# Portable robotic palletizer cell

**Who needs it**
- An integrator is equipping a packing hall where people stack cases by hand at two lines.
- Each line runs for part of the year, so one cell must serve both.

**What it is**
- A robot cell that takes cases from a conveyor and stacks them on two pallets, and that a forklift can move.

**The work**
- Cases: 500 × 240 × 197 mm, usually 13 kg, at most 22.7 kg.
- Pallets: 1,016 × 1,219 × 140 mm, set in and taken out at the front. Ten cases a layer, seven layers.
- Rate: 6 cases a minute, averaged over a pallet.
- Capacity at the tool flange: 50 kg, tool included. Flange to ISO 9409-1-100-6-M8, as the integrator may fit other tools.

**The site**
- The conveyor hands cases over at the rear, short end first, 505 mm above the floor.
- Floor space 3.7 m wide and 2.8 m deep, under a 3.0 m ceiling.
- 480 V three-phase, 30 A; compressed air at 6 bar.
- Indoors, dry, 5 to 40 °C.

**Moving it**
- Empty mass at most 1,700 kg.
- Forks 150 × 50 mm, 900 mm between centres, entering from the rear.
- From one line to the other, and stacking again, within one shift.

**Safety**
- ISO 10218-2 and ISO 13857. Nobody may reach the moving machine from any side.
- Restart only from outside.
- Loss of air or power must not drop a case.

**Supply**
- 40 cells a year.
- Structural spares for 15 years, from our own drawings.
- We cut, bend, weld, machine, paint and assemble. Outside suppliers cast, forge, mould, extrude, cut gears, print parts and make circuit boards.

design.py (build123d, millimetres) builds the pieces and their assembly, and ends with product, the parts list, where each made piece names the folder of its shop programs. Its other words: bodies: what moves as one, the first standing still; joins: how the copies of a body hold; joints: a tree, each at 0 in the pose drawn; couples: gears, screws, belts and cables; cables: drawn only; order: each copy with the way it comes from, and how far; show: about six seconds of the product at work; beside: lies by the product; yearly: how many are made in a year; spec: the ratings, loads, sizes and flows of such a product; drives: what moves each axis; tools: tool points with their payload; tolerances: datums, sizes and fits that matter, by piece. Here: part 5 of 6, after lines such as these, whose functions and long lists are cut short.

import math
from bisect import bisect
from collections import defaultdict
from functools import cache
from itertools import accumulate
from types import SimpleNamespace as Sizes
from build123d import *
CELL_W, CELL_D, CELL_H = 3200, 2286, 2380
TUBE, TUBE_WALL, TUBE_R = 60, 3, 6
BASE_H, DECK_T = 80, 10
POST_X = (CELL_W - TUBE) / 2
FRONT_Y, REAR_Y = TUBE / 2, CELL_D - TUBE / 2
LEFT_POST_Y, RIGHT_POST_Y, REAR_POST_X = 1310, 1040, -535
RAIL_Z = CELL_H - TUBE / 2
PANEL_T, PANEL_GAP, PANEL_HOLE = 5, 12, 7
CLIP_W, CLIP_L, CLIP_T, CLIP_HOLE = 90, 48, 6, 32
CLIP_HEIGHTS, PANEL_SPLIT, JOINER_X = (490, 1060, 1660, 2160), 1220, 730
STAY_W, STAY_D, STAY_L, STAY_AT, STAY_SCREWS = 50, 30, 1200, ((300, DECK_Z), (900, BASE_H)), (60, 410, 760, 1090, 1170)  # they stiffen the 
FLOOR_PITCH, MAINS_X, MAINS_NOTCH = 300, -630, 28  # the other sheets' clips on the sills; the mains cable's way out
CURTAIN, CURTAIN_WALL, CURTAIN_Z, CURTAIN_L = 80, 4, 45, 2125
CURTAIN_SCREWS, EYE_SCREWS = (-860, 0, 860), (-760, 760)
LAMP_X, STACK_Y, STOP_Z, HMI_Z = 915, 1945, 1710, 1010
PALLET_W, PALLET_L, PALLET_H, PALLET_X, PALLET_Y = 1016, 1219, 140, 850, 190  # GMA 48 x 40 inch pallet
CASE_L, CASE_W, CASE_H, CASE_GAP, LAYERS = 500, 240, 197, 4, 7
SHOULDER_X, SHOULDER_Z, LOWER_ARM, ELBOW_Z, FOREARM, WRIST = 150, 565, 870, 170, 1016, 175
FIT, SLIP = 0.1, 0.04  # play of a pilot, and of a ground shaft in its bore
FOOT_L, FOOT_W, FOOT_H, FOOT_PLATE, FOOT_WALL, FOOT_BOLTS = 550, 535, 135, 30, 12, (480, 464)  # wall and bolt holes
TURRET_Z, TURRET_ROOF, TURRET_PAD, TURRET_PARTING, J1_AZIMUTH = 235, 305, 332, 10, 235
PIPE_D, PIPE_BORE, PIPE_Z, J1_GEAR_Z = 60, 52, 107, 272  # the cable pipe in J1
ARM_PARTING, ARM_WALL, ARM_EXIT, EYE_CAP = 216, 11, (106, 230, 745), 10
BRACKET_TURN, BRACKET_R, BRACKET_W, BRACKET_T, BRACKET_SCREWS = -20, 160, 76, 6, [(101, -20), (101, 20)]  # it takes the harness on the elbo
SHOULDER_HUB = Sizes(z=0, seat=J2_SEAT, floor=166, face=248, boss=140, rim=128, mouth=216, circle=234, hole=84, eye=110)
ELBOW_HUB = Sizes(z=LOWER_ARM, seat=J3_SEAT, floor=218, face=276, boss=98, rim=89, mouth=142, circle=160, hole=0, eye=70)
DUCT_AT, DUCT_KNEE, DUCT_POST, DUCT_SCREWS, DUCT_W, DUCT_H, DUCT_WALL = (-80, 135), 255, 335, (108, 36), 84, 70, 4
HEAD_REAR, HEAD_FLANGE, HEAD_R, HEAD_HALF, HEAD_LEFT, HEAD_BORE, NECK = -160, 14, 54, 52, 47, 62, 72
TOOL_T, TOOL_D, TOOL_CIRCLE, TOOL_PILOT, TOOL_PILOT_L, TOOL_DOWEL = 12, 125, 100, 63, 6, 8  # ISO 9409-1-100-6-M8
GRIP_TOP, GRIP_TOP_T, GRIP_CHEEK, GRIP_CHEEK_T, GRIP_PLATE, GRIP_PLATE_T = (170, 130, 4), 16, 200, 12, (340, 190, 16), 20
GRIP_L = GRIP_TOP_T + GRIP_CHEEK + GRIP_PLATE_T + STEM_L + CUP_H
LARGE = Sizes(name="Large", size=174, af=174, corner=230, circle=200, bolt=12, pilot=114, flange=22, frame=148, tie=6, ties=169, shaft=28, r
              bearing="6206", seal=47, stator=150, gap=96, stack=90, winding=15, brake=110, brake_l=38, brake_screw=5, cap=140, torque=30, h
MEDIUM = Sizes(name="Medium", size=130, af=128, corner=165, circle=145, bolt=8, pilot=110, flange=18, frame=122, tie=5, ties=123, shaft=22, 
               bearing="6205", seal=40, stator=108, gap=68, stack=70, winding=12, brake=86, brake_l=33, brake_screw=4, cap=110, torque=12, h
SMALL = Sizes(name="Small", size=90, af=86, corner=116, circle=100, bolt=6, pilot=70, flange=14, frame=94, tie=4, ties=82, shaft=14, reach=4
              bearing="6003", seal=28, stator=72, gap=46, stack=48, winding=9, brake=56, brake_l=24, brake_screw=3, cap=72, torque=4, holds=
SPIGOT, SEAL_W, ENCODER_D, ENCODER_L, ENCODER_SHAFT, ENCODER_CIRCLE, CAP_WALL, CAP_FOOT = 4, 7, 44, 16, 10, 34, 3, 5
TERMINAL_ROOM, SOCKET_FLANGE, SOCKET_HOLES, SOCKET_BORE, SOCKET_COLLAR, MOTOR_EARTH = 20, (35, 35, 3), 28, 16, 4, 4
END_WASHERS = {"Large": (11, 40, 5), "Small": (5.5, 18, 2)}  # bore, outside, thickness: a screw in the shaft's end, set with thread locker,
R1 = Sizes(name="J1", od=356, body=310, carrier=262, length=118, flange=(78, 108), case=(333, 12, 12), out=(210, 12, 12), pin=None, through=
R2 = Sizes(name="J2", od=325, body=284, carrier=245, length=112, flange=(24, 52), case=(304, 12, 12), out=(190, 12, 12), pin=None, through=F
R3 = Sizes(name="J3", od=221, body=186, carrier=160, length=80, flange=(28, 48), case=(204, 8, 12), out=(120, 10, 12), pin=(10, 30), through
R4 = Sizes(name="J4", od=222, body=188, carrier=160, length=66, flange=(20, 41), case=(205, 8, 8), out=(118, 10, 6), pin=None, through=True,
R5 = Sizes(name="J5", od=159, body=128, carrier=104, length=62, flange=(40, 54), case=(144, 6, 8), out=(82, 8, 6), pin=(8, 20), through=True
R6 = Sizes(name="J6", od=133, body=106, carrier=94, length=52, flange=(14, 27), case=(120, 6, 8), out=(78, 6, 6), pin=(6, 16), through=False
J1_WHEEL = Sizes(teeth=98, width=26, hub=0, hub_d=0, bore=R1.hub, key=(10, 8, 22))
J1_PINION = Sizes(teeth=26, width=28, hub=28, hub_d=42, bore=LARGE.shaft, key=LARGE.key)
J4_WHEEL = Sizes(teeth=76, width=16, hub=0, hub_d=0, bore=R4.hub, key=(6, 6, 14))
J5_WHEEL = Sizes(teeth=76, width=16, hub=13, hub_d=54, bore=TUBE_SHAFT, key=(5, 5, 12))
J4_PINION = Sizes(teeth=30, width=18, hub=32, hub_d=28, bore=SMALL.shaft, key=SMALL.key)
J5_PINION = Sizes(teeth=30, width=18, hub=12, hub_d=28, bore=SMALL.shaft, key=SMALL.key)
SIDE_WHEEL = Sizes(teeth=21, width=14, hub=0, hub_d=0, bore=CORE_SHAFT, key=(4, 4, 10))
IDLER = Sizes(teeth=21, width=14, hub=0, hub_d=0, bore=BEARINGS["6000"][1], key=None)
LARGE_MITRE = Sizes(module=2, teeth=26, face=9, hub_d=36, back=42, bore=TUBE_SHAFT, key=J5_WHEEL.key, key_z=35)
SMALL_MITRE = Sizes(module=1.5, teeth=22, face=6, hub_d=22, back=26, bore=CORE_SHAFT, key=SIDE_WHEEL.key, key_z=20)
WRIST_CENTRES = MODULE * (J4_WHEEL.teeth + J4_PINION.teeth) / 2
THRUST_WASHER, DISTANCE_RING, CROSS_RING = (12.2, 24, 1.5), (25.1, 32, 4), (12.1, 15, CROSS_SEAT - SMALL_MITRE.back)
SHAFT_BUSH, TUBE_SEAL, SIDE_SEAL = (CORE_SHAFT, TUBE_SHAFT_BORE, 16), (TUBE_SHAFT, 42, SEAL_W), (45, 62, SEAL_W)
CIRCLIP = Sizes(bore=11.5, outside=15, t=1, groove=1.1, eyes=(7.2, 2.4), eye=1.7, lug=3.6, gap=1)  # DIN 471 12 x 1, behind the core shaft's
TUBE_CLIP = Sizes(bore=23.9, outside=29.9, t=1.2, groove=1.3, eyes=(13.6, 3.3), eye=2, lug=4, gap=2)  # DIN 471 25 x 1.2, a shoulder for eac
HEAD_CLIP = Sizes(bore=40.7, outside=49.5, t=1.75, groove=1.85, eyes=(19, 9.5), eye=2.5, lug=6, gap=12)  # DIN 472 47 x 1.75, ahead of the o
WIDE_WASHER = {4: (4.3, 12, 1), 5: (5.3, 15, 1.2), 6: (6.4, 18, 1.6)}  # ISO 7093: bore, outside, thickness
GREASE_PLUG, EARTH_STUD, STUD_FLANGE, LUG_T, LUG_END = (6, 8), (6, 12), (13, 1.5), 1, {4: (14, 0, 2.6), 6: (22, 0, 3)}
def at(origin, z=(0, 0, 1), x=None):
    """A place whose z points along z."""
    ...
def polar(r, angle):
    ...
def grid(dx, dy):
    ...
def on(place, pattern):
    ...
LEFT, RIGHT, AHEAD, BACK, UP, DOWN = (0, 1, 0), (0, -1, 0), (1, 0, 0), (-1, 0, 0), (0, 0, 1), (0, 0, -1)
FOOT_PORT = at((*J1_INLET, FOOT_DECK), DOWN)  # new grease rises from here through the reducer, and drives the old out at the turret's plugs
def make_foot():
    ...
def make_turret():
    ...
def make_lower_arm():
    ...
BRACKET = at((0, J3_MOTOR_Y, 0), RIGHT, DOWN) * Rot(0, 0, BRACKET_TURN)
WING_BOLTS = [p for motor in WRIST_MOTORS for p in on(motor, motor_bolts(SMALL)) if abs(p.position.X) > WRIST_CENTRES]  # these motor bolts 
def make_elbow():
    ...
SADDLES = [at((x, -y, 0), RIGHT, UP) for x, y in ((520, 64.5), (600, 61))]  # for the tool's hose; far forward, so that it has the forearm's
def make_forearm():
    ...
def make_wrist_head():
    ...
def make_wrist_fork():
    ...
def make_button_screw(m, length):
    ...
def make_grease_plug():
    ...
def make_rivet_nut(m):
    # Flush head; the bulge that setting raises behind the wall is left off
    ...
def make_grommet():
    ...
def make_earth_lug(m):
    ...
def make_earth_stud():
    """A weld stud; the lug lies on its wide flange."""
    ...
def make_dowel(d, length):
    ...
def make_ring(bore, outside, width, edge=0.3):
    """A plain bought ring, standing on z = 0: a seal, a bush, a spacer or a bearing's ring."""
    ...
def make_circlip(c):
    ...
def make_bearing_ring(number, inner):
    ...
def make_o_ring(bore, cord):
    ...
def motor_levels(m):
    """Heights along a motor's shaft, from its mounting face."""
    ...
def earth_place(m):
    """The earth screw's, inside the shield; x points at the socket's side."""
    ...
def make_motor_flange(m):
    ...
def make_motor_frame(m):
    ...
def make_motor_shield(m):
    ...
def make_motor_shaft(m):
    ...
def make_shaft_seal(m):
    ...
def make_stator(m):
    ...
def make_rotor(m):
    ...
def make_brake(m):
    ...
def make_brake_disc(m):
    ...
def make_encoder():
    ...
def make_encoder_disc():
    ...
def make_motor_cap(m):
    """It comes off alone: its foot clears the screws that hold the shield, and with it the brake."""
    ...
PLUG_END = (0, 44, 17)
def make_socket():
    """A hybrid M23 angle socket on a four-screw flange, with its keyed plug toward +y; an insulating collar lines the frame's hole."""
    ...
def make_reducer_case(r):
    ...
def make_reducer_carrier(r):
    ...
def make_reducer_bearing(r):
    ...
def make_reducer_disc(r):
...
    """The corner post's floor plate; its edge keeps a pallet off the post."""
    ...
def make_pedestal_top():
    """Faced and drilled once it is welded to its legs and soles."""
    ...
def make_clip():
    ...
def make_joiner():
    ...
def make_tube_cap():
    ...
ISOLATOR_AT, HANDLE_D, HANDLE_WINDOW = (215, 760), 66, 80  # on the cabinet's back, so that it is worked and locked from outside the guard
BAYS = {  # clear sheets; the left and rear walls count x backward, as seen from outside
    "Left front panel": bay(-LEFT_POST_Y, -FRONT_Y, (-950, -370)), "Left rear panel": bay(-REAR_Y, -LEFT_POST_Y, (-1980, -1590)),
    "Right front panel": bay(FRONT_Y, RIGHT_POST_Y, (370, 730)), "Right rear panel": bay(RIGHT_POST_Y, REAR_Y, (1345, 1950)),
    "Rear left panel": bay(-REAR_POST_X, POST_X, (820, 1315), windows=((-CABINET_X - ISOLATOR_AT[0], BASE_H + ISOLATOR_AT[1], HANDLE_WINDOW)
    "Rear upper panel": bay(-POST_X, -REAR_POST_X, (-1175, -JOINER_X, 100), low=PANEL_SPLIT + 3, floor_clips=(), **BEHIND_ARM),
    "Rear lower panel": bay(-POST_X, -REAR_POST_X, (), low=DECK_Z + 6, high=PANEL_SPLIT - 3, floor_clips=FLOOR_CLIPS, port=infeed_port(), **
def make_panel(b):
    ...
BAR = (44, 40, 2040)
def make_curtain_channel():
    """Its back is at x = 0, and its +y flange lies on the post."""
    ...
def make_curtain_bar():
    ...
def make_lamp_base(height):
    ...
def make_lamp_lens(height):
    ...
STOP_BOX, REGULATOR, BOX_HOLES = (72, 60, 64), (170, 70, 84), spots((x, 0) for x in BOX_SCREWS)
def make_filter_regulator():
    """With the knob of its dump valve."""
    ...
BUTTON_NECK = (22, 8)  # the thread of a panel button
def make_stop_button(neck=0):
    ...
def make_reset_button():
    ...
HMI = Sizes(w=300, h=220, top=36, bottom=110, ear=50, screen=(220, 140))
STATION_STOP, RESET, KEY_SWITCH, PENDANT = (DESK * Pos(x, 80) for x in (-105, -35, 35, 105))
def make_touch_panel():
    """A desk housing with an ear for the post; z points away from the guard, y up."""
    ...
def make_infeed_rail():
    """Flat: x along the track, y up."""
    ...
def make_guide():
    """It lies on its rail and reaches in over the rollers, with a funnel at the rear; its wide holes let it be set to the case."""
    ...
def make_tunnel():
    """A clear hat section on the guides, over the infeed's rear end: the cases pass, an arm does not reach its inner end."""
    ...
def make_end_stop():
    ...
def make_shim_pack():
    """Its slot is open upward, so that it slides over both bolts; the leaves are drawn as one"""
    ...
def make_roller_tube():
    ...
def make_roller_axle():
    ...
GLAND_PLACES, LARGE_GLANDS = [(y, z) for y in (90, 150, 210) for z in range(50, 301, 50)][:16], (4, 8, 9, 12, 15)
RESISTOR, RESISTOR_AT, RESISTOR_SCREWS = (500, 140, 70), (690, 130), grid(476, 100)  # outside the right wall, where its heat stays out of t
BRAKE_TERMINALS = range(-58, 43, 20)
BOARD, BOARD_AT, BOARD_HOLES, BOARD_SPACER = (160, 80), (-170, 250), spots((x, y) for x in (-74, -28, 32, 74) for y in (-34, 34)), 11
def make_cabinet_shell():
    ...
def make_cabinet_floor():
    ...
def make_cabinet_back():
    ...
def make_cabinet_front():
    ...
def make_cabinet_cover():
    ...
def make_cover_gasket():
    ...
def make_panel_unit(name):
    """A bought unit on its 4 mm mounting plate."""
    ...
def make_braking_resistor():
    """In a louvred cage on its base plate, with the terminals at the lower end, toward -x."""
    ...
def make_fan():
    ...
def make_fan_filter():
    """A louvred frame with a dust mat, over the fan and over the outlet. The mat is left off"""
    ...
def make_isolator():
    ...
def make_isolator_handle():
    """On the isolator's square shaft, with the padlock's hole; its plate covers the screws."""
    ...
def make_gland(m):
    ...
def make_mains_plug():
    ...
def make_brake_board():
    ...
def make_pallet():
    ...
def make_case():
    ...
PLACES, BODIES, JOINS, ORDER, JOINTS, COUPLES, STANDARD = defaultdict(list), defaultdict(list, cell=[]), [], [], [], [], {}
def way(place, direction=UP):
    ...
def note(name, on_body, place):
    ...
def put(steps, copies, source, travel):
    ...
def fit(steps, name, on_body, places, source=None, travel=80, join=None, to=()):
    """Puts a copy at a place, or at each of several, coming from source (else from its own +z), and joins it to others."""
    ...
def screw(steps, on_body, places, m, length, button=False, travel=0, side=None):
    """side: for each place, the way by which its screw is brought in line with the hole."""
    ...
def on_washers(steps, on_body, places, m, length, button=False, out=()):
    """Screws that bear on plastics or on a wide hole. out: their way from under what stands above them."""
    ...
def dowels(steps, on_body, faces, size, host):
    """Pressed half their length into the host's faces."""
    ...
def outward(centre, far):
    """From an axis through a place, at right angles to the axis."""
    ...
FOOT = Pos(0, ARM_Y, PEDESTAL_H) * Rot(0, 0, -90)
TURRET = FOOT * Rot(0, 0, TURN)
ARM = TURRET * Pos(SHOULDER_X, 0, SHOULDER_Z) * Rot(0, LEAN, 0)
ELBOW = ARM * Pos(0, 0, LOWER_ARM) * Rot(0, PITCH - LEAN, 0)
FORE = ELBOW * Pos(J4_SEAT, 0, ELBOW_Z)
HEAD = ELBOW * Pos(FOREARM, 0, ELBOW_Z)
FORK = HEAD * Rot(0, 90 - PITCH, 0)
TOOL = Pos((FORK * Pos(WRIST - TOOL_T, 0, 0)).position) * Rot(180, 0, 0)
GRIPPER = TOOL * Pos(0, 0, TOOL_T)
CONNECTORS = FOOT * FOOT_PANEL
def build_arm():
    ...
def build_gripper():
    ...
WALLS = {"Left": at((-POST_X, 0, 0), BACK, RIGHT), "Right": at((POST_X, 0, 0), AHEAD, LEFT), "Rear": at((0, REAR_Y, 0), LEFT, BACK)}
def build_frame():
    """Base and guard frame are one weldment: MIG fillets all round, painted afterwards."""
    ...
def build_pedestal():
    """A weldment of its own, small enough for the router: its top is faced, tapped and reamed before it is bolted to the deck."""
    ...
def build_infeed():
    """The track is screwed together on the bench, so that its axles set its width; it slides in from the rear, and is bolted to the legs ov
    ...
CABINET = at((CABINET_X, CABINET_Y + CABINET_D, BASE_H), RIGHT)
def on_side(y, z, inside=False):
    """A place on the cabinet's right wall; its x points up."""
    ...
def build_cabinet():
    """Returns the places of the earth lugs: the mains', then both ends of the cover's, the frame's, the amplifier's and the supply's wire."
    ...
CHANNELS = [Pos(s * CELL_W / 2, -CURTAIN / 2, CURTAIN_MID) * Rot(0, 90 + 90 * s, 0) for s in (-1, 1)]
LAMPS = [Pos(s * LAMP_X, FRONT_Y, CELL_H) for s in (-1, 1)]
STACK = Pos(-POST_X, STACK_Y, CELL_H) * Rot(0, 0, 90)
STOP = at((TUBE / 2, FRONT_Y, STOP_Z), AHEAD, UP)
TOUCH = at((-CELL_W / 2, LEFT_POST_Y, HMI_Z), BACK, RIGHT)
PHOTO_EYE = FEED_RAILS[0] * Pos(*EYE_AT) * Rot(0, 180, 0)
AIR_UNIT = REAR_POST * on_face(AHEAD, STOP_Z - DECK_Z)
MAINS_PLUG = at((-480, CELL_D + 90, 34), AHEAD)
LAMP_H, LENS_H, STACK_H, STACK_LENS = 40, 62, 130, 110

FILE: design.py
def build_fittings():
    for eye in (PHOTO_EYE, *PALLET_EYES):
        fit(ORDER, "Photo eye", "cell", eye, travel=20)
        screw(ORDER, "cell", on(eye * Pos(0, 0, 8), EYE_HOLES), 4, 16, travel=EYE[2] + 10)
    for place, name in zip(CHANNELS, ("Curtain emitter", "Curtain receiver")):
        fit(ORDER, "Curtain channel", "cell", place, RIGHT, 20)
        screw(ORDER, "cell", [place * at((TUBE / 2, CURTAIN / 2 - CURTAIN_WALL, z), RIGHT) for z in CURTAIN_SCREWS], 6, 20)
        fit(ORDER, name, "cell", place * Pos(CURTAIN_WALL, -8), way(place, AHEAD), 90)
        on_washers(ORDER, "cell", [place * at((0, -8, z), BACK) for z in EYE_SCREWS], 6, 16, True)
    for place, parts in [*((lamp, (("Lamp base", 0), ("Lamp lens", LAMP_H))) for lamp in LAMPS), (STACK, (("Stack base", 0), ("Stack red lens", STACK_H), ("Stack clear lens", STACK_H + STACK_LENS)))]:
        put(ORDER, [note(name, "cell", place * Pos(0, 0, z)) for name, z in parts], UP, 20)
        screw(ORDER, "cell", [place * Pos(x, 0, 5) for x in LAMP_SCREWS], 5, 16)
    put(ORDER, [note("Stop box", "cell", STOP), note("Stop button", "cell", STOP * at((0, STOP_BOX[1] / 2, STOP_BOX[2] / 2), LEFT))], AHEAD, 20)
    screw(ORDER, "cell", on(STOP * Pos(0, 0, 8), BOX_HOLES), 5, 20, travel=STOP_BOX[2] + 20)
    fit(ORDER, "Filter regulator", "cell", AIR_UNIT, travel=20)
    screw(ORDER, "cell", on(AIR_UNIT * Pos(0, 0, 8), BOX_HOLES), 5, 20, travel=REGULATOR[2] + 20)


def build_guards():
    for name, b in BAYS.items():
        wall = WALLS[name.split()[0]] * Pos(0, 0, b.out + CLIP_T / 2)
        if name == "Rear lower panel":
            fit(ORDER, "Panel joiner", "cell", wall * Pos(-JOINER_X, PANEL_SPLIT, -CLIP_T), RIGHT, 20)
        fit(ORDER, name, "cell", wall, travel=90)
    for name, b in BAYS.items():
        places = on(WALLS[name.split()[0]] * Pos(0, 0, b.out + CLIP_T / 2 + PANEL_T), b.holes)
        on_stays = [p for p in places if name.startswith("Rear") and round(p.position.X) in dict(STAY_AT)]
        on_washers(ORDER, "cell", [p for p in places if p not in on_stays], 5, 12, True)
        if on_stays:
            on_washers(ORDER, "cell", on_stays, 5, 20, True)
    put(ORDER, [note(name, "cell", TOUCH * place) for name, place in (("Touch panel", Pos()), ("Station stop button", STATION_STOP), ("Reset button", RESET))], BACK, 20)
    screw(ORDER, "cell", [TOUCH * Pos(0, z, 5) for z in HMI_SCREWS], 6, 20)


def build_loads():
    """Both pallets, the cases on them, and the one that the gripper holds."""
    for side, layers in ((-1, 1), (1, LAYERS)):
        centre = Pos(side * PALLET_X, PALLET_Y + PALLET_L / 2)
        under = [fit(ORDER, "Pallet", "cell", centre, RIGHT, PALLET_L + 200)] * 10
        for layer in range(layers):
            places = [centre * Pos(i * (CASE_L + CASE_GAP) / 2, j * (CASE_W + CASE_GAP), PALLET_H + layer * CASE_H) for i in (-1, 1) for j in range(-2, 3)]
            cases = fit(ORDER, "Case", "cell", places, travel=20)
            JOINS.extend([case, below, "rests"] for case, below in zip(cases, under))
            under = cases
    fit(ORDER, "Case", "tool", GRIPPER * at((0, 0, GRIP_L + CASE_H), DOWN), DOWN, 20)


build_frame()
build_pedestal()
build_infeed()
build_fittings()
EARTH_LUGS = build_cabinet()
MOTORS, FOOT_LUG = build_arm()
put(ORDER, ["@arm"], UP, 1700)
screw(ORDER, "cell", on(FOOT * Pos(0, 0, FOOT_PLATE), grid(*FOOT_BOLTS)), 20, 60, side=outward(FOOT, 200))
dowels(ORDER, "tool", [TOOL * Pos(0, 0, TOOL_T + 1) * DOWEL_AT], (TOOL_DOWEL, 20), "Tool flange-1")
build_gripper()
put(ORDER, ["@gripper"], DOWN, 30)
screw(ORDER, "tool", on(GRIPPER * Pos(0, 0, GRIP_TOP_T), TOOL_HOLES), 8, 25)
build_guards()
build_loads()
fit(ORDER, "Mains plug", "cell", MAINS_PLUG)

# ================================================================ cables and hoses
CABLES = []
RUBBER, AIR, SHEATH, EARTH = "black rubber", "#c8a878 plastic", "#d8d4c8 plastic", "#8fae2a plastic"
COIL_AT, COIL_TOP, COIL_R, COIL_PITCH, COIL_TURNS = (-68, -115), -46, 32, 24, 6  # the tool's hose and cable end in a twin spring coil beside the gripper


def via(on_body, place, *points):
    return [(on_body, (place * Pos(*p)).position) for p in points]


def bent(corners, radius):
    """Body, point and direction along straight runs that arcs join."""
    ways = [(b - a).normalized() for (_, a), (_, b) in zip(corners, corners[1:])]
    run = [(*corners[0], ways[0])]
    for (on_body, p), u, v in zip(corners[1:], ways, ways[1:]):
        half = math.radians(u.get_angle(v)) / 2
        leg, rise = radius * math.tan(half), radius / math.cos(half) - radius
        middle = [(on_body, p + (v - u).normalized() * rise, (u + v).normalized())] if half > 0.4 else []
        run += [(on_body, p - u * leg, u), *middle, (on_body, p + v * leg, v)] if leg > 0.2 else [(on_body, p, u)]
    return run + [(*corners[-1], ways[-1])]


def alongside(run, offset):
    """The run of one cable in a bundle."""
    out, last = [], run[0][2]
    for on_body, p, w in run:
        offset, last = offset - (last + w) * (offset.dot(w) / (1 + last.dot(w))), w
        out.append((on_body, p + offset, w))
    return out


def onward(run, d, first, corners, radius=None):
    """A run that goes straight on for a length, then round those corners."""
    on_body, p, w = run[-1]
    return run + bent([(on_body, p), (on_body, p + w * first), *corners], radius or 3.2 * d)[1:]


def lay(d, finish, run):
    CABLES.append({"d": d, "finish": finish, "through": [[on_body, [round(c, 2) for c in p], [round(c, 4) for c in w]] for on_body, p, w in run]})


def wire(d, finish, *corners):
    lay(d, finish, bent([corner for part in corners for corner in part], 3.2 * d))


def coiled(run, first):
    """A run that ends at a coil's first turn, carried on through the coil; first: that turn's height on the gripper."""
    rise = COIL_PITCH / (2 * math.pi * COIL_R)
    for k in range(1, 6 * COIL_TURNS + 1):
        x, y = polar(1, 180 - 60 * k)
        (_, p), = via("tool", GRIPPER, (COIL_AT[0] + COIL_R * x, COIL_AT[1] + COIL_R * y, first + COIL_PITCH * k / 6))
        run = [*run, ("tool", p, way(GRIPPER, (y, -x, rise)).normalized())]
    return run


def plug_in(drive, straight):
    return via(drive.body, drive.socket * Pos(*PLUG_END), (0, straight, 0), (0, 0, 0))


def lay_arm_harness():
    """Eight lines rise through J1; six go on through J2 and the lower arm, leave its front edge, and hang in a loose loop to the bracket under the elbow.
    The loop is 700 long, enough for all of J3, and the bracket always lies opposite the wrist motors' hood.
    The tool's two lines hang 1500 long from there to the first saddle, where a full turn of J4 takes 1400; from the second saddle to the valve
    they have a loop and a coil, 2200 together, where a full turn of J6 with any bend of J5 takes 1400."""
    m1, m2, m3, m4, m5, m6 = MOTORS
    spread, bend, deck, (port_x, port_y, port_z) = 13.5, 50, TURRET_PAD + 42, ARM_EXIT
    elbow, ring = lambda *points: via("elbow", ELBOW, *points), lambda *heights: via("elbow", ELBOW * BRACKET, *((BRACKET_R, 0, z) for z in heights))
    down = bent(via("turret", FOOT, (0, 0, PIPE_TOP - 12)) + via("cell", FOOT, (0, 0, 32), (-64, 0, 32)), 62)
    up = bent(via("turret", TURRET, (0, 0, PIPE_TOP - 12), (0, 0, deck), (DUCT_AT[0], DUCT_MOUTH - 15, deck - 6), (DUCT_AT[0], DUCT_KNEE, deck - 7), (SHOULDER_X, DUCT_POST, deck - 7), (SHOULDER_X, DUCT_POST, SHOULDER_Z))
              + via("lower arm", ARM, (0, 200, 0), (0, 204, 170), (0, 222, 440), (0, port_y, port_z), (port_x + 64, port_y, port_z))
              + via("elbow", ARM, (port_x + 60, 130, port_z - 32), (0, 140, 696), (-80, 145, 560), (-180, 145, 620)) + ring(-52, 16), bend)

    def tool_line(run, d, first, z, top, port):
        """z: its side in the saddles; top, port: the heights of its coil's first turn and of its port on the valve."""
        saddles, side = [(FORE * p * Pos(z, 0, 13)).position for p in SADDLES], COIL_AT[0] - COIL_R
        run = onward(run, d, first, elbow((10 - z, -215, 0), (110, -265, 150 + z), (235, -265, 170 + z), (400, -90 - z, -40), (600, -75 - z, -90), (600 - z, -77.5, 170 + z))
                     + [("forearm", saddles[0] - way(FORE, AHEAD) * 20)], 60)
        run = onward(run, d, 40, [("forearm", saddles[1])] + via("forearm", HEAD, (-165, -74, z), (-140, -315, z)) + via("wrist", FORK, (-50, -315, z), (-50, -165, z))
                     + via("tool", GRIPPER, (side, COIL_AT[1] - 70 + z, top - 8), (side, COIL_AT[1], top)))
        return onward(coiled(run, top), d, 30, via("tool", GRIPPER, (side, 30, port), (side, 83, port), (-VALVE[0] / 2, 83, port)))

    lines = [  # diameter, its place in the bundle and on the base connector, whether it passes J2, straight length, corners or the sizes of a tool line
        (LARGE.cable, RUBBER, 215, 4, False, 56, via("turret", TURRET, (-70, 20, 390)) + plug_in(m1, 60)),
        (LARGE.cable, RUBBER, 290, -42, False, 66, via("turret", TURRET, (48, -75, 384), (46, -160, 384)) + plug_in(m2, 60)[1:]),
        (MEDIUM.cable, RUBBER, 354, -25, True, 104, plug_in(m3, 56)),
        (SMALL.cable, RUBBER, 42, -12, True, 36, elbow((-135, 45, -70), (-128, 70, 70), (-122, WRIST_CENTRES, 150)) + plug_in(m4, 58)),
        (SMALL.cable, RUBBER, 83, 20, True, 180, elbow((-125, -WRIST_CENTRES, -60)) + plug_in(m5, 56)),
        (SMALL.cable, RUBBER, 124, 42, True, 72, elbow((-156, 0, -60)) + plug_in(m6, 42)),
        (7, RUBBER, 161, 31, True, 215, (17, COIL_TOP, 125)),
        (10, AIR, None, None, True, 235, (-17, COIL_TOP + COIL_PITCH / 2, 148))]
    for d, finish, angle, pin, passes, first, corners in lines:
        offset = way(TURRET, polar(spread, angle)) if angle else Vector()
        x, y, z = (*tuple(AIR_UNION.place.position)[:2], PANEL_SHEET - AIR_UNION.inside + AIR_UNION.socket) if finish == AIR else (PLUG_AT + pin, 0, -17)
        foot = onward(alongside(down, offset), d, 75 if finish == AIR else 25, via("cell", CONNECTORS, (x, y, -70), (x, y, z)))
        run = alongside(up if passes else up[:1], offset)
        lay(d, finish, [(on_body, p, -w) for on_body, p, w in foot[:0:-1]] + (tool_line(run, d, first, *corners) if isinstance(corners, tuple) else onward(run, d, first, corners)))
    wire(GREASE_UNION.tube, SHEATH, via("cell", FOOT * FOOT_PORT, (0, 0, ADAPTER_L - GREASE_UNION.socket), (0, 0, 42)), via("cell", FOOT, (-110, 115, 64)),
         via("cell", CONNECTORS * GREASE_UNION.place, (0, 0, -70), (0, 0, PANEL_SHEET - GREASE_UNION.inside + GREASE_UNION.socket)))
    wire(3, RUBBER, via("cell", CONNECTORS, (BATTERY_AT, 0, PANEL_SHEET), (BATTERY_AT, 0, -36), (2, 12, -36), (2, 12, -17)))


def lay_motor_leads():
    """Inside each motor, from the socket: three phases to the winding, the earth core to its lug, and the brake's and the encoder's leads through the shield."""
    for drive in MOTORS:
        m, z = drive.m, motor_levels(drive.m)
        pins, inside, inward = m.af / 2 - SOCKET_COLLAR, lambda *points: via(drive.body, drive.place, *points), way(drive.place, RIGHT)
        for x in (-4, 0, 4):
            wire(m.wire, "#c0281e plastic", inside((x, pins, z.socket + 3), (x, m.stator / 2 - 6, z.socket + 3)))
        lay(m.wire, EARTH, [(*end, inward) for end in inside((4, pins, z.socket - 3)) + via(drive.body, drive.place * earth_place(m), LUG_END[MOTOR_EARTH])])
        wire(2, "#2050b0 plastic", inside((-3.6, pins, z.socket - 4), (-1.2, z.lead, z.socket - 4), (-1.2, z.lead, z.shield - 6), (-1.2, m.brake / 2, z.shield - 10)))
        wire(2, SHEATH, inside((-1.2, pins, z.socket - 4), (1.2, z.lead, z.socket - 4), (1.2, z.lead, z.end + 2), (1.2, ENCODER_D / 2, z.end + 2)))


def lay_gripper_hoses():
    tool, deck = lambda *points: via("tool", GRIPPER, *points), GRIP_TOP_T + GRIP_CHEEK
    valve, ejector, level = GRIP_TOP_T + VALVE_Z - VALVE[1] / 2, deck - EJECTOR[2], deck - 38
    for s in (-1, 1):
        for d, finish, x, z, end in ((6, AIR, 42, 82, 112), (3, RUBBER, 28, 72, 138), (4, AIR, 14, 62, 149)):  # supply, vacuum switch, blow-off
            wire(d, finish, tool((s * x, 83, valve), (s * x, 83, z), (s * end, 83, z), (s * end, 0, z), (s * end, 0, ejector)))
    for x, y, _ in (p.position for p in CUPS):
        port = x if abs(x) > EJECTOR_X else math.copysign(EJECTOR_X - 14, x)
        wire(6, AIR, tool((x, y, deck - 18), (x, y, level - 2), *([(port, y, level - 2)] if port != x else []), (port, math.copysign(EJECTOR[1] / 2, y), level - 2)))


def lay_cell_cables():
    box, cell = lambda *points: via("cell", CABINET, *points), lambda *points: via("cell", Pos(), *points)
    for d, *points in (
            (10, (195, 750, 76), (195, 750, 175), (130, 620, 270), (130, 500, 270), (-200, 500, 270), (-200, 500, 70), (-200, 450, 70)),  # isolator to first contactor
            (10, (-200, 390, 70), (-200, 345, 70), (-120, 345, 70), (-120, 390, 70)),  # first contactor to second
            (10, (-120, 450, 70), (-120, 490, 70), (-45, 490, 70), (-45, 540, 140), (-45, 830, 140)),  # second contactor to amplifier
            (6, (180, 775, 55), (70, 775, 55), (70, 740, 55)),  # isolator to power supply
            (6, (5, 700, 60), (-9, 700, 60)),  # power supply to circuit protector; its channels follow
            (4, (-51, 715, 60), (-65, 715, 60)), (4, (-51, 685, 60), (-65, 685, 60)),  # the controller, and its inputs and outputs
            (4, (-20, 650, 70), (-20, 590, 70), (50, 590, 70), (50, 520, 70)),  # safety relay and monitor, with the light curtain and the station
            (4, (-20, 650, 90), (-20, 605, 90), (290, 605, 90), (290, 440, 122), (290, 390, 122)),  # fan
            (5, (-45, 650, 25), (-45, 495, 25), (-185, 495, 25), (-185, 450, 25)),  # 24 V for the brakes to the first contactor's fourth pole,
            (5, (-172, 405, 90), (-148, 405, 90)), (5, (-92, 400, 22), (-50, 400, 22), (-50, 250, 22), (-92, 250, 22)),  # on to the second's, and from there to the brake board
            (5, (27, 470, 40), (-60, 470, 40), (-60, 420, 40), (-92, 420, 40)), (5, (-148, 420, 40), (-172, 420, 40)),  # safety relay to the coils, and back from the mirror contacts
            (4, (73, 510, 35), (135, 510, 35), (135, 845, 35), (115, 845, 35)),  # safety relay to the amplifier's safe torque off
            (5, (50, 440, 70), (50, 370, 70)), (5, (95, 330, 20), (150, 330, 20), (150, 940, 20), (115, 940, 20)),  # safety monitor to the relay, and to the encoders' two channels
            (4, (27, 500, 100), (-20, 500, 100), (-20, 570, 100), (-65, 570, 100)),  # safety relay to controller
            (6, (-165, 740, 100), (-165, 830, 100)), (5, (-245, 540, 40), (-245, 360, 40), (-170, 320, 22), (-170, 288, 22))):  # controller to amplifier and brake board
        wire(d, RUBBER, box(*points))
    for x in BRAKE_TERMINALS:  # the brake cable's six pairs
        wire(3, RUBBER, box((BOARD_AT[0] + x, 212, 22), (BOARD_AT[0] + x, 199, 22), (BOARD_AT[0] + x / 25, 186, 22)))

    sill, rear, plug = CLEAR_W / 2 - 5, CELL_D - TUBE - 5, (CONNECTORS * Pos(PLUG_AT, 0, PANEL_SHEET + 56)).position
    bar = lambda s, x, z: [(s * x, -48, z), (s * (CELL_W / 2 - 34), -48, z), (s * (CELL_W / 2 - 34), -48, CURTAIN_MID - BAR[2] / 2)]
    left = lambda y, z, k: [(-810 + 14 * k, y, z), (-810 + 14 * k, y - 50, z - 30), (-810 + 14 * k, 1885 - 12 * k, z - 30), (-810 + 14 * k, 1885 - 12 * k, 30 + 11 * k)]
    high = lambda y, z, k: [(-640 + 12 * k, y, z), (REAR_POST_X - 10 + 10 * k, rear, z + 90), (REAR_POST_X - 10 + 10 * k, rear, RAIL_Z - 20 + 10 * k), (-sill, rear, RAIL_Z - 20 + 10 * k)]

    terminal = (on_side(*RESISTOR_AT) * Pos(25 - RESISTOR[0] / 2, 0, RESISTOR[2] / 2)).position

    def robot(k):
        riser, lane, pin = (-385, -410, -435, -485, -460)[k], plug.Y + (28, 39, 52, 69, 89)[k], plug.X + (-42, -28, -11, 11, 36)[k]
        return lambda y, z: [(riser, y, z), (riser, y, z + 160), (riser, lane, 690), (riser, lane, plug.Z), (pin, lane, plug.Z), (pin, plug.Y, plug.Z)]

    def station(k):
        x, y, z, under = 10 * k - sill, 1600 - 20 * k, 30 + 11 * k, BASE_H + PANEL_GAP / 2
        return lambda gy, gz: [*left(gy, gz, k), (x, 1885 - 12 * k, z), (x, y + 140, z), (x, y + 60, under), (x, y, under), (-1640, y, under), (-1640, y, HMI_Z - HMI.h / 2)]

    front = lambda x, y: lambda gy, gz: [(x, y, 163), (x, y, gz), (200 + x / 4, y, gz), (200 + x / 4, gy, gz)]
    flank = lambda x, y, riser: lambda gy, gz: [(x, y, gz), (riser, y, gz), (riser, gy, gz)]
    lines = [  # diameter, finish, its way inside from the terminal, its way outside; in the order of the glands
        (6, SHEATH, flank(73, 460, 200), lambda y, z: [(-700, y, z), (-600, y, 95), (-470, y, 95), (-400, 2218, 95), (1480, 2218, 95), (sill, 2170, 95), (sill, 1880, 95), (sill, 1780, 30), (sill, 100, 30), (sill - 10, 20, 30), *bar(1, sill - 10, 30)]),  # curtain receiver
        (6, SHEATH, flank(73, 460, 200), lambda y, z: [*left(y, z, 0), (-sill, 1885, 30), (-sill, 100, 30), (10 - sill, 20, 30), *bar(-1, sill - 10, 30)]),  # curtain emitter
        (6, SHEATH, flank(-65, 580, 130), lambda y, z: [(-680, y, z), (-590, y, 95), (-335, y - 100, 95), (-335, 1440, 95), (-228, 1380, 95), (-228, 392, 95), (-186, 394, 300), (-186, 394, 354)]),
        (6, SHEATH, front(-100, 600), station(1)),  # touch panel
        (14, RUBBER, lambda gy, gz: [(235, 728, 45), (235, 620, 45), (254, 440, gz), (254, gy, gz)], lambda y, z: [(-740, y, z), (-740, 2150, 95), (MAINS_X, 2225, 95), (MAINS_X, CELL_D + 15, 95), (MAINS_X, CELL_D + 90, 34), tuple(MAINS_PLUG.position)]),  # mains
        (8, RUBBER, front(-130, 620), robot(1)),  # the gripper's valve and vacuum switches
        (8, RUBBER, lambda gy, gz: [(-170, 186, 22), (-170, gy, 22), (100, gy, 22), (200, gy, gz)], robot(0)),  # brakes
        (6, SHEATH, flank(73, 490, 180), lambda y, z: [*high(y, z, 0), (-sill, TUBE + 5, RAIL_Z - 20), (62, TUBE + 5, RAIL_Z - 20), (62, TUBE + 5, 2200), (62, FRONT_Y, 2100), (62, FRONT_Y, STOP_Z + STOP_BOX[0] / 2)]),  # stop button
        (12, RUBBER, flank(115, 900, 200), robot(2)),  # encoders
        (17, RUBBER, flank(115, 860, 220), robot(4)),  # motors J1 and J2: 7 cores of 4 mm2
        (6, SHEATH, front(-160, 640), lambda y, z: [*high(y, z, 1), (-sill, TUBE + 5, RAIL_Z - 10), (-LAMP_X - 80, TUBE + 5, RAIL_Z - 10), (-LAMP_X, 85, RAIL_Z - 10), (-LAMP_X, 85, CELL_H + 15), (-LAMP_X, FRONT_Y + 23, CELL_H + 15)]),  # lamps
        (6, SHEATH, front(-190, 660), lambda y, z: [*high(y, z, 2), (-sill, STACK_Y + 80, RAIL_Z), (20 - sill, STACK_Y, RAIL_Z), (20 - sill, STACK_Y, CELL_H + 15), (23 - POST_X, STACK_Y, CELL_H + 15)]),  # stack light
        (17, RUBBER, lambda gy, gz: [(115, 1000, 110), (180, 1000, 110), (180, 860, 110), (165, 640, 110), (240, 400, gz + 25), (240, gy, gz)], robot(3)),  # motors J3 to J6: 13 cores of 1.5 mm2
        (8, SHEATH, lambda gy, gz: [(73, 475, 75), (160, 475, 75), (160, 300, 75), (160, gy, gz)], station(2)),  # the station's stop button, reset, key switch and pendant socket
        (6, SHEATH, lambda gy, gz: [(-220, 690, 163), (-220, 690, 215), (110, 690, 215), (262, 300, 175), (262, gy, gz)], lambda y, z: [(-700, y, z), (-660, 1900, z), (-620, 1780, 104), (-364, 1620, 104), (PALLET_EYES[0] * Pos(0, EYE[1] / 2, 14)).position]),  # pallet eyes
        (12, RUBBER, lambda gy, gz: [(115, 960, 200), (268, 960, 200), (268, 420, 200), (245, 330, gz), (245, gy, gz)],
         lambda y, z: [(terminal.X + 30, y, z), (terminal.X + 30, y, terminal.Z - 140), (terminal.X, terminal.Y, terminal.Z - 50), terminal])]  # braking resistor: 2.5 mm2, and its thermal switch
    for (d, finish, inside, outside), gland in zip(lines, GLAND_PLACES):
        mouth = on_side(*gland).position
        wire(d, finish, box(*inside(*gland)), [("cell", mouth)], cell(*outside(mouth.Y, mouth.Z)))
    wire(6, SHEATH, cell(*((s * x, FRONT_Y, CELL_H + z) for s in (-1, 1) for x, z in ((LAMP_X - 23, 18), (LAMP_X - 60, 18), (LAMP_X - 120, 4))[::-s])))
    wire(5, SHEATH, *(via("cell", eye, (side * EYE[0] / 2, 0, 14)) for eye, side in zip(PALLET_EYES, (1, -1))))
    air, outlet, gap = (CONNECTORS * AIR_UNION.place * Pos(0, 0, PANEL_SHEET + AIR_UNION.outside - AIR_UNION.socket)).position, (AIR_UNIT * Pos(-REGULATOR[0] / 2, 0, 42)).position, REAR_POST_X + (TUBE + PANEL_GAP) / 2
    wire(10, AIR, cell(outlet, outlet + Vector(0, 0, 20), (gap, outlet.Y, 880), (gap, 2190, 880), (air.X - 70, 2190, 850), (air.X, 2190, air.Z), air))


def lay_earth_wires():
    """The mains' earth core to its stud; the cover's wire, long enough to set the cover down; the frame's; the foot's; the amplifier's, of 10 mm2; and the supply's."""
    end = Pos(*LUG_END[6])
    mains, to_cover, cover, to_frame, frame, to_amplifier, amplifier, to_supply, _, foot = (via("cell", lug * end, (0, 0, 0), (20, 0, 0)) for lug in (*EARTH_LUGS, FOOT_LUG))
    wire(5.5, EARTH, to_amplifier[:1], via("cell", EARTH_LUGS[5] * end, (40, 0, 0)), via("cell", EARTH_LUGS[6] * end, (60, 0, 0)), amplifier[:1])
    wire(4, EARTH, to_supply[:1], via("cell", CABINET, (200, 654, 8), (125, 654, 60), (125, 654, 127)), via("cell", EARTH_LUGS[8], LUG_END[4]))
    wire(4, EARTH, mains, via("cell", CABINET, (270, ISOLATOR_AT[1], 30), (ISOLATOR_AT[0] + 35, ISOLATOR_AT[1], 30)))
    wire(4, EARTH, to_cover, via("cell", CABINET, (-228, 60, 90), (-228, 60, 220), (-250, 190, 290)), via("cell", EARTH_LUGS[2] * end, (38, 0, 0)), cover[:1])
    wire(4, EARTH, to_frame[:1], via("cell", Pos(to_frame[0][1]), (0, 0, -45)), via("cell", FRAME_EARTH * end, (60, 0, -35), (60, 0, 0)), frame[:1])
    wire(4, EARTH, foot[:1], via("cell", FOOT_LUG * end, (15, 0, 0), (45, 0, 6)))


lay_arm_harness()
lay_motor_leads()
lay_gripper_hoses()
lay_cell_cables()
lay_earth_wires()


def placed(name, piece):
    return [place * piece for place in PLACES[name]]


if __name__ == "__main__":
    assembly = Compound(children=[
        *placed("Spine", make_tube(TUBES["Spine"])),  # Spine
        *placed("Nose plate", make_nose_plate()),  # Nose plate
        *placed("Deck", make_deck()),  # Deck
        *placed("Nut bar", make_nut_bar()),  # Nut bar
        *placed("Chain eye", make_chain_eye()),  # Chain eye
        *placed("Fork pocket", make_tube(TUBES["Fork pocket"])),  # Fork pocket
        *placed("Cross beam", make_tube(TUBES["Cross beam"])),  # Cross beam
        *placed("Anchor plate", make_anchor_plate()),  # Anchor plate
        *placed("Side sill", make_tube(TUBES["Side sill"])),  # Side sill
        *placed("Rear post", make_tube(TUBES["Rear post"])),  # Rear post
        *placed("Front post", make_tube(TUBES["Front post"])),  # Front post
        *placed("Shoe", make_shoe()),  # Shoe
        *placed("Pallet locator", make_pallet_locator()),  # Pallet locator
        *placed("Side post", make_tube(TUBES["Side post"])),  # Side post
        *placed("Pedestal leg", make_tube(TUBES["Pedestal leg"])),  # Pedestal leg
        *placed("Infeed leg", make_tube(TUBES["Infeed leg"])),  # Infeed leg
        *placed("Infeed rail", make_infeed_rail()),  # Infeed rail
        *placed("End stop", make_end_stop()),  # End stop
        *placed("Pedestal top", make_pedestal_top()),  # Pedestal top
        *placed("Pedestal sole", make_pedestal_sole()),  # Pedestal sole
        *placed("Stay", make_tube(TUBES["Stay"])),  # Stay
        *placed("Middle post", make_tube(TUBES["Middle post"])),  # Middle post
        *placed("Long rail", make_tube(TUBES["Long rail"])),  # Long rail
        *placed("Side rail", make_tube(TUBES["Side rail"])),  # Side rail
        *placed("Panel clip", make_clip()),  # Panel clip
        *placed("Tube cap", make_tube_cap()),  # Tube cap
        *placed("Rivet nut M6", make_rivet_nut(6)),  # Rivet nut M6
        *placed("Rivet nut M5", make_rivet_nut(5)),  # Rivet nut M5
        *placed("Roller axle", make_roller_axle()),  # Roller axle
        *placed("Roller", make_roller_tube()),  # Roller
        *placed("Guide", make_guide()),  # Guide
        *placed("Tunnel", make_tunnel()),  # Tunnel
        *placed("Shim pack", make_shim_pack()),  # Shim pack
        *placed("Photo eye", make_block_unit(EYE, EYE_HOLES, 4)),  # Photo eye
        *placed("Curtain channel", make_curtain_channel()),  # Curtain channel
        *placed("Curtain emitter", make_curtain_bar()),  # Curtain emitter
        *placed("Curtain receiver", make_curtain_bar()),  # Curtain receiver
        *placed("Lamp base", make_lamp_base(LAMP_H)),  # Lamp base
        *placed("Lamp lens", make_lamp_lens(LENS_H)),  # Lamp lens
        *placed("Stack base", make_lamp_base(STACK_H)),  # Stack base
        *placed("Stack red lens", make_lamp_lens(STACK_LENS)),  # Stack red lens
        *placed("Stack clear lens", make_lamp_lens(48)),  # Stack clear lens
        *placed("Stop box", make_block_unit(STOP_BOX, BOX_HOLES, 5)),  # Stop box
        *placed("Stop button", make_stop_button()),  # Stop button
        *placed("Filter regulator", make_filter_regulator()),  # Filter regulator
        *placed("Cabinet shell", make_cabinet_shell()),  # Cabinet shell
        *placed("Cabinet floor", make_cabinet_floor()),  # Cabinet floor
        *placed("Earth stud", make_earth_stud()),  # Earth stud
        *placed("Earth lug", make_earth_lug(EARTH_STUD[0])),  # Earth lug
        *placed("Earth nut", make_nut(6, 10, 5.2)),  # Earth nut
        *placed("Cabinet back", make_cabinet_back()),  # Cabinet back
        *placed("Cabinet front", make_cabinet_front()),  # Cabinet front
        *placed("Cable gland M25", make_gland(25)),  # Cable gland M25
        *placed("Gland nut M25", make_nut(25, 32, 6)),  # Gland nut M25
        *placed("Cable gland M16", make_gland(16)),  # Cable gland M16
        *placed("Gland nut M16", make_nut(16, 22, 6)),  # Gland nut M16
        *placed("Fan", make_fan()),  # Fan
        *placed("Fan filter", make_fan_filter()),  # Fan filter
        *placed("Nut M4", make_nut(4, 7, 3.2)),  # Nut M4
        *placed("Braking resistor", make_braking_resistor()),  # Braking resistor
        *placed("Isolator", make_isolator()),  # Isolator
        *placed("Isolator handle", make_isolator_handle()),  # Isolator handle
        *placed("Servo amplifier", make_panel_unit("Servo amplifier")),  # Servo amplifier
        *placed("Robot controller", make_panel_unit("Robot controller")),  # Robot controller
        *placed("Power supply", make_panel_unit("Power supply")),  # Power supply
        *placed("Safety relay", make_panel_unit("Safety relay")),  # Safety relay
        *placed("Safety monitor", make_panel_unit("Safety monitor")),  # Safety monitor
        *placed("Contactor", make_panel_unit("Contactor")),  # Contactor
        *placed("Circuit protector", make_panel_unit("Circuit protector")),  # Circuit protector
        *placed("Board spacer", make_ring(3.2, 6, BOARD_SPACER)),  # Board spacer
        *placed("Brake board", make_brake_board()),  # Brake board
        *placed("Cover gasket", make_cover_gasket()),  # Cover gasket
        *placed("Cabinet cover", make_cabinet_cover()),  # Cabinet cover
        *placed("Core shaft", make_core_shaft()),  # Core shaft
        *placed("Small mitre gear", make_mitre_gear(SMALL_MITRE)),  # Small mitre gear
        *placed("Thrust washer", make_ring(*THRUST_WASHER)),  # Thrust washer
        *placed("Circlip", make_circlip(CIRCLIP)),  # Circlip
        *placed("Tube circlip", make_circlip(TUBE_CLIP)),  # Tube circlip
        *placed("Head circlip", make_circlip(HEAD_CLIP)),  # Head circlip
        *placed("Tube shaft", make_tube_shaft()),  # Tube shaft
        *placed("Shaft bush", make_ring(SHAFT_BUSH[0] + SLIP, SHAFT_BUSH[1] - SLIP, SHAFT_BUSH[2])),  # Shaft bush
        *placed("Needle bearing", make_ring(NEEDLE[0] + SLIP, *NEEDLE[1:])),  # Needle bearing
        *placed("Bearing 6005 inner ring", make_bearing_ring("6005", inner=True)),  # Bearing 6005 inner ring
        *placed("Bearing 6005 outer ring", make_bearing_ring("6005", inner=False)),  # Bearing 6005 outer ring
        *placed("Distance ring", make_ring(*DISTANCE_RING)),  # Distance ring
        *placed("Large mitre gear", make_mitre_gear(LARGE_MITRE)),  # Large mitre gear
        *placed("Cross shaft", make_cross_shaft()),  # Cross shaft
        *placed("Cross shaft ring", make_ring(*CROSS_RING)),  # Cross shaft ring
        *placed("Bearing 6901 inner ring", make_bearing_ring("6901", inner=True)),  # Bearing 6901 inner ring
        *placed("Bearing 6901 outer ring", make_bearing_ring("6901", inner=False)),  # Bearing 6901 outer ring
        *placed("J5 reducer case", make_reducer_case(R5)),  # J5 reducer case
        *placed("J5 reducer carrier", make_reducer_carrier(R5)),  # J5 reducer carrier
        *placed("J5 reducer input", make_reducer_input(R5)),  # J5 reducer input
        *placed("J5 reducer bearing", make_reducer_bearing(R5)),  # J5 reducer bearing
        *placed("J5 reducer disc", make_reducer_disc(R5)),  # J5 reducer disc
        *placed("J5 O ring", make_o_ring(R5.body - 4, 2.5)),  # J5 O ring
        *placed("J6 reducer case", make_reducer_case(R6)),  # J6 reducer case
        *placed("J6 reducer carrier", make_reducer_carrier(R6)),  # J6 reducer carrier
        *placed("J6 reducer input", make_reducer_input(R6)),  # J6 reducer input
        *placed("J6 reducer bearing", make_reducer_bearing(R6)),  # J6 reducer bearing
        *placed("J6 reducer disc", make_reducer_disc(R6)),  # J6 reducer disc
        *placed("J6 O ring", make_o_ring(R6.body - 4, 2.5)),  # J6 O ring
        *placed("Wrist fork", make_wrist_fork()),  # Wrist fork
        *placed("Side case", make_side_case()),  # Side case
        *placed("Idler pin", make_idler_pin()),  # Idler pin
        *placed("Side seal", make_ring(*SIDE_SEAL)),  # Side seal
        *placed("Wrist head", make_wrist_head()),  # Wrist head
        *placed("Seal sleeve", make_seal_sleeve()),  # Seal sleeve
        *placed("Tube seal", make_ring(*TUBE_SEAL)),  # Tube seal
        *placed("Sealing cap", make_ring(0, HEAD_BORE, 7)),  # Sealing cap
        *placed("Wrist cover", make_wrist_cover()),  # Wrist cover
        *placed("Bearing 6908 inner ring", make_bearing_ring("6908", inner=True)),  # Bearing 6908 inner ring
        *placed("Bearing 6908 outer ring", make_bearing_ring("6908", inner=False)),  # Bearing 6908 outer ring
        *placed("Bearing retainer", make_bearing_retainer()),  # Bearing retainer
        *placed("Side gear", make_spur_gear(SIDE_WHEEL)),  # Side gear
        *placed("Bearing 6000 inner ring", make_bearing_ring("6000", inner=True)),  # Bearing 6000 inner ring
        *placed("Bearing 6000 outer ring", make_bearing_ring("6000", inner=False)),  # Bearing 6000 outer ring
        *placed("Idler gear", make_spur_gear(IDLER)),  # Idler gear
        *placed("Side lid", make_side_lid()),  # Side lid
        *placed("Grease plug", make_grease_plug()),  # Grease plug
        *placed("Tool flange", make_tool_flange()),  # Tool flange
        *placed("Medium motor shaft", make_motor_shaft(MEDIUM)),  # Medium motor shaft
        *placed("Medium rotor", make_rotor(MEDIUM)),  # Medium rotor
        *placed("Bearing 6205 inner ring", make_bearing_ring("6205", inner=True)),  # Bearing 6205 inner ring
        *placed("Bearing 6205 outer ring", make_bearing_ring("6205", inner=False)),  # Bearing 6205 outer ring
        *placed("Medium motor frame", make_motor_frame(MEDIUM)),  # Medium motor frame
        *placed("Medium stator", make_stator(MEDIUM)),  # Medium stator

        *placed("Medium motor flange", make_motor_flange(MEDIUM)),  # Medium motor flange
        *placed("Medium shaft seal", make_shaft_seal(MEDIUM)),  # Medium shaft seal
        *placed("Medium motor shield", make_motor_shield(MEDIUM)),  # Medium motor shield
        *placed("Medium brake", make_brake(MEDIUM)),  # Medium brake
        *placed("Medium brake disc", make_brake_disc(MEDIUM)),  # Medium brake disc
        *placed("Encoder", make_encoder()),  # Encoder
        *placed("Encoder disc", make_encoder_disc()),  # Encoder disc
        *placed("Medium motor cap", make_motor_cap(MEDIUM)),  # Medium motor cap
        *placed("Motor socket", make_socket()),  # Motor socket
        *placed("Motor earth lug", make_earth_lug(MOTOR_EARTH)),  # Motor earth lug
        *placed("Small motor shaft", make_motor_shaft(SMALL)),  # Small motor shaft
        *placed("Small rotor", make_rotor(SMALL)),  # Small rotor
        *placed("Bearing 6003 inner ring", make_bearing_ring("6003", inner=True)),  # Bearing 6003 inner ring
        *placed("Bearing 6003 outer ring", make_bearing_ring("6003", inner=False)),  # Bearing 6003 outer ring
        *placed("Small motor frame", make_motor_frame(SMALL)),  # Small motor frame
        *placed("Small stator", make_stator(SMALL)),  # Small stator
        *placed("Small motor flange", make_motor_flange(SMALL)),  # Small motor flange
        *placed("Small shaft seal", make_shaft_seal(SMALL)),  # Small shaft seal
        *placed("Small motor shield", make_motor_shield(SMALL)),  # Small motor shield
        *placed("Small brake", make_brake(SMALL)),  # Small brake
        *placed("Small brake disc", make_brake_disc(SMALL)),  # Small brake disc
        *placed("Small motor cap", make_motor_cap(SMALL)),  # Small motor cap
        *placed("J4 pinion", make_spur_gear(J4_PINION)),  # J4 pinion
        *placed("J5 pinion", make_spur_gear(J5_PINION)),  # J5 pinion
        *placed("Small end washer", make_ring(*END_WASHERS["Small"])),  # Small end washer
        *placed("J4 reducer case", make_reducer_case(R4)),  # J4 reducer case
        *placed("J4 reducer carrier", make_reducer_carrier(R4)),  # J4 reducer carrier
        *placed("J4 reducer input", make_reducer_input(R4)),  # J4 reducer input
        *placed("J4 reducer bearing", make_reducer_bearing(R4)),  # J4 reducer bearing
        *placed("J4 reducer disc", make_reducer_disc(R4)),  # J4 reducer disc
        *placed("J4 O ring", make_o_ring(R4.body - 4, 2.5)),  # J4 O ring
        *placed("J3 reducer case", make_reducer_case(R3)),  # J3 reducer case
        *placed("J3 reducer carrier", make_reducer_carrier(R3)),  # J3 reducer carrier
        *placed("J3 reducer input", make_reducer_input(R3)),  # J3 reducer input
        *placed("J3 reducer bearing", make_reducer_bearing(R3)),  # J3 reducer bearing
        *placed("J3 reducer disc", make_reducer_disc(R3)),  # J3 reducer disc
        *placed("J3 O ring", make_o_ring(R3.body - 4, 2.5)),  # J3 O ring
        *placed("Forearm", make_forearm()),  # Forearm
        *placed("Elbow", make_elbow()),  # Elbow
        *placed("J4 wheel", make_spur_gear(J4_WHEEL)),  # J4 wheel
        *placed("Wheel sleeve", make_wheel_sleeve()),  # Wheel sleeve
        *placed("J5 wheel", make_spur_gear(J5_WHEEL)),  # J5 wheel
        *placed("Bearing 6810 inner ring", make_bearing_ring("6810", inner=True)),  # Bearing 6810 inner ring
        *placed("Bearing 6810 outer ring", make_bearing_ring("6810", inner=False)),  # Bearing 6810 outer ring
        *placed("Coupling", make_coupling()),  # Coupling
        *placed("Motor plate", make_motor_plate()),  # Motor plate
        *placed("Motor spacer", make_motor_spacer()),  # Motor spacer
        *placed("J3 stop plate", make_stop_plate(J3_PLATE)),  # J3 stop plate
        *placed("Harness bracket", make_harness_bracket()),  # Harness bracket
        *placed("Hood", make_hood()),  # Hood
        *placed("Hose saddle", make_saddle()),  # Hose saddle
        *placed("Large motor shaft", make_motor_shaft(LARGE)),  # Large motor shaft
        *placed("Large rotor", make_rotor(LARGE)),  # Large rotor
        *placed("Bearing 6206 inner ring", make_bearing_ring("6206", inner=True)),  # Bearing 6206 inner ring
        *placed("Bearing 6206 outer ring", make_bearing_ring("6206", inner=False)),  # Bearing 6206 outer ring
        *placed("Large motor frame", make_motor_frame(LARGE)),  # Large motor frame
        *placed("Large stator", make_stator(LARGE)),  # Large stator
        *placed("Large motor flange", make_motor_flange(LARGE)),  # Large motor flange
        *placed("Large shaft seal", make_shaft_seal(LARGE)),  # Large shaft seal
        *placed("Large motor shield", make_motor_shield(LARGE)),  # Large motor shield
        *placed("Large brake", make_brake(LARGE)),  # Large brake
        *placed("Large brake disc", make_brake_disc(LARGE)),  # Large brake disc
        *placed("Large motor cap", make_motor_cap(LARGE)),  # Large motor cap
        *placed("J1 pinion", make_spur_gear(J1_PINION)),  # J1 pinion
        *placed("Large end washer", make_ring(*END_WASHERS["Large"])),  # Large end washer
        *placed("J1 reducer case", make_reducer_case(R1)),  # J1 reducer case
        *placed("J1 reducer carrier", make_reducer_carrier(R1)),  # J1 reducer carrier
        *placed("J1 reducer input", make_reducer_input(R1)),  # J1 reducer input
        *placed("J1 reducer bearing", make_reducer_bearing(R1)),  # J1 reducer bearing
        *placed("J1 reducer disc", make_reducer_disc(R1)),  # J1 reducer disc
        *placed("J1 O ring", make_o_ring(R1.body - 4, 2.5)),  # J1 O ring
        *placed("J1 wheel", make_spur_gear(J1_WHEEL)),  # J1 wheel
        *placed("J2 reducer case", make_reducer_case(R2)),  # J2 reducer case
        *placed("J2 reducer carrier", make_reducer_carrier(R2)),  # J2 reducer carrier
        *placed("J2 reducer input", make_reducer_input(R2)),  # J2 reducer input
        *placed("J2 reducer bearing", make_reducer_bearing(R2)),  # J2 reducer bearing
        *placed("J2 reducer disc", make_reducer_disc(R2)),  # J2 reducer disc
        *placed("J2 O ring", make_o_ring(R2.body - 4, 2.5)),  # J2 O ring
        *placed("Foot", make_foot()),  # Foot
        *placed("Cable pipe", make_cable_pipe()),  # Cable pipe
        *placed("Grommet", make_grommet()),  # Grommet
        *placed("Connector plate", make_connector_plate()),  # Connector plate
        *placed("Base connector", make_base_connector()),  # Base connector
        *placed("Battery case", make_battery_case()),  # Battery case
        *placed("Air bulkhead", make_bulkhead(AIR_UNION)),  # Air bulkhead
        *placed("Bulkhead nut", make_nut(AIR_UNION.m, AIR_UNION.across, UNION_NUT)),  # Bulkhead nut
        *placed("Grease nipple", make_bulkhead(GREASE_UNION)),  # Grease nipple
        *placed("Nipple nut", make_nut(GREASE_UNION.m, GREASE_UNION.across, UNION_NUT)),  # Nipple nut
        *placed("Grease adapter", make_grease_adapter()),  # Grease adapter
        *placed("Duct trough", make_duct_trough()),  # Duct trough
        *placed("Duct post", make_duct_post()),  # Duct post
        *placed("Turret", make_turret()),  # Turret
        *placed("Pipe seal", make_ring(PIPE_D, 75, 8)),  # Pipe seal
        *placed("J2 stop plate", make_stop_plate(J2_PLATE)),  # J2 stop plate
        *placed("Stop boss", make_stop_boss()),  # Stop boss
        *placed("Lower arm", make_lower_arm()),  # Lower arm
        *placed("Arm grommet", make_grommet()),  # Arm grommet
        *placed("Shoulder sealing cap", make_ring(0, SHOULDER_HUB.eye, EYE_CAP, 1)),  # Shoulder sealing cap
        *placed("Shoulder cover", make_hub_cover(SHOULDER_HUB)),  # Shoulder cover
        *placed("Elbow sealing cap", make_ring(0, ELBOW_HUB.eye, EYE_CAP, 1)),  # Elbow sealing cap
        *placed("Elbow cover", make_hub_cover(ELBOW_HUB)),  # Elbow cover
        *placed("Wide washer M6", make_ring(*WIDE_WASHER[6], 0.1)),  # Wide washer M6
        *placed("Wide washer M4", make_ring(*WIDE_WASHER[4], 0.1)),  # Wide washer M4
        *placed("Dowel", make_dowel(TOOL_DOWEL, 20)),  # Dowel
        *placed("Dowel 6x16", make_dowel(6, 16)),  # Dowel 6x16
        *placed("Dowel 6x20", make_dowel(6, 20)),  # Dowel 6x20
        *placed("Dowel 10x30", make_dowel(10, 30)),  # Dowel 10x30
        *placed("Dowel 12x30", make_dowel(12, 30)),  # Dowel 12x30
        *placed("Gripper plate", make_gripper_plate()),  # Gripper plate
        *placed("Cup stem", make_cup_stem()),  # Cup stem
        *placed("Stem fitting", make_air_fitting(32)),  # Stem fitting
        *placed("Suction cup", make_suction_cup()),  # Suction cup
        *placed("Gripper cheek", make_gripper_cheek()),  # Gripper cheek
        *placed("Ejector", make_block_unit(EJECTOR, EJECTOR_SCREWS, 5)),  # Ejector
        *placed("Gripper top", make_gripper_top()),  # Gripper top
        *placed("Valve", make_block_unit(VALVE, VALVE_SCREWS, 5)),  # Valve
        *placed("Left front panel", make_panel(BAYS["Left front panel"])),  # Left front panel
        *placed("Left rear panel", make_panel(BAYS["Left rear panel"])),  # Left rear panel
        *placed("Right front panel", make_panel(BAYS["Right front panel"])),  # Right front panel
        *placed("Right rear panel", make_panel(BAYS["Right rear panel"])),  # Right rear panel
        *placed("Rear left panel", make_panel(BAYS["Rear left panel"])),  # Rear left panel
        *placed("Rear upper panel", make_panel(BAYS["Rear upper panel"])),  # Rear upper panel
        *placed("Panel joiner", make_joiner()),  # Panel joiner
        *placed("Rear lower panel", make_panel(BAYS["Rear lower panel"])),  # Rear lower panel
        *placed("Wide washer M5", make_ring(*WIDE_WASHER[5], 0.1)),  # Wide washer M5
        *placed("Touch panel", make_touch_panel()),  # Touch panel
        *placed("Station stop button", make_stop_button(BUTTON_NECK[1])),  # Station stop button
        *placed("Reset button", make_reset_button()),  # Reset button
        *placed("Pallet", make_pallet()),  # Pallet
        *placed("Case", make_case()),  # Case
        *placed("Mains plug", make_mains_plug()),  # Mains plug
        *placed("Button screw M4x8", make_button_screw(4, 8)),  # Button screw M4x8
        *placed("Button screw M4x12", make_button_screw(4, 12)),  # Button screw M4x12
        *placed("Button screw M4x20", make_button_screw(4, 20)),  # Button screw M4x20
        *placed("Button screw M5x12", make_button_screw(5, 12)),  # Button screw M5x12
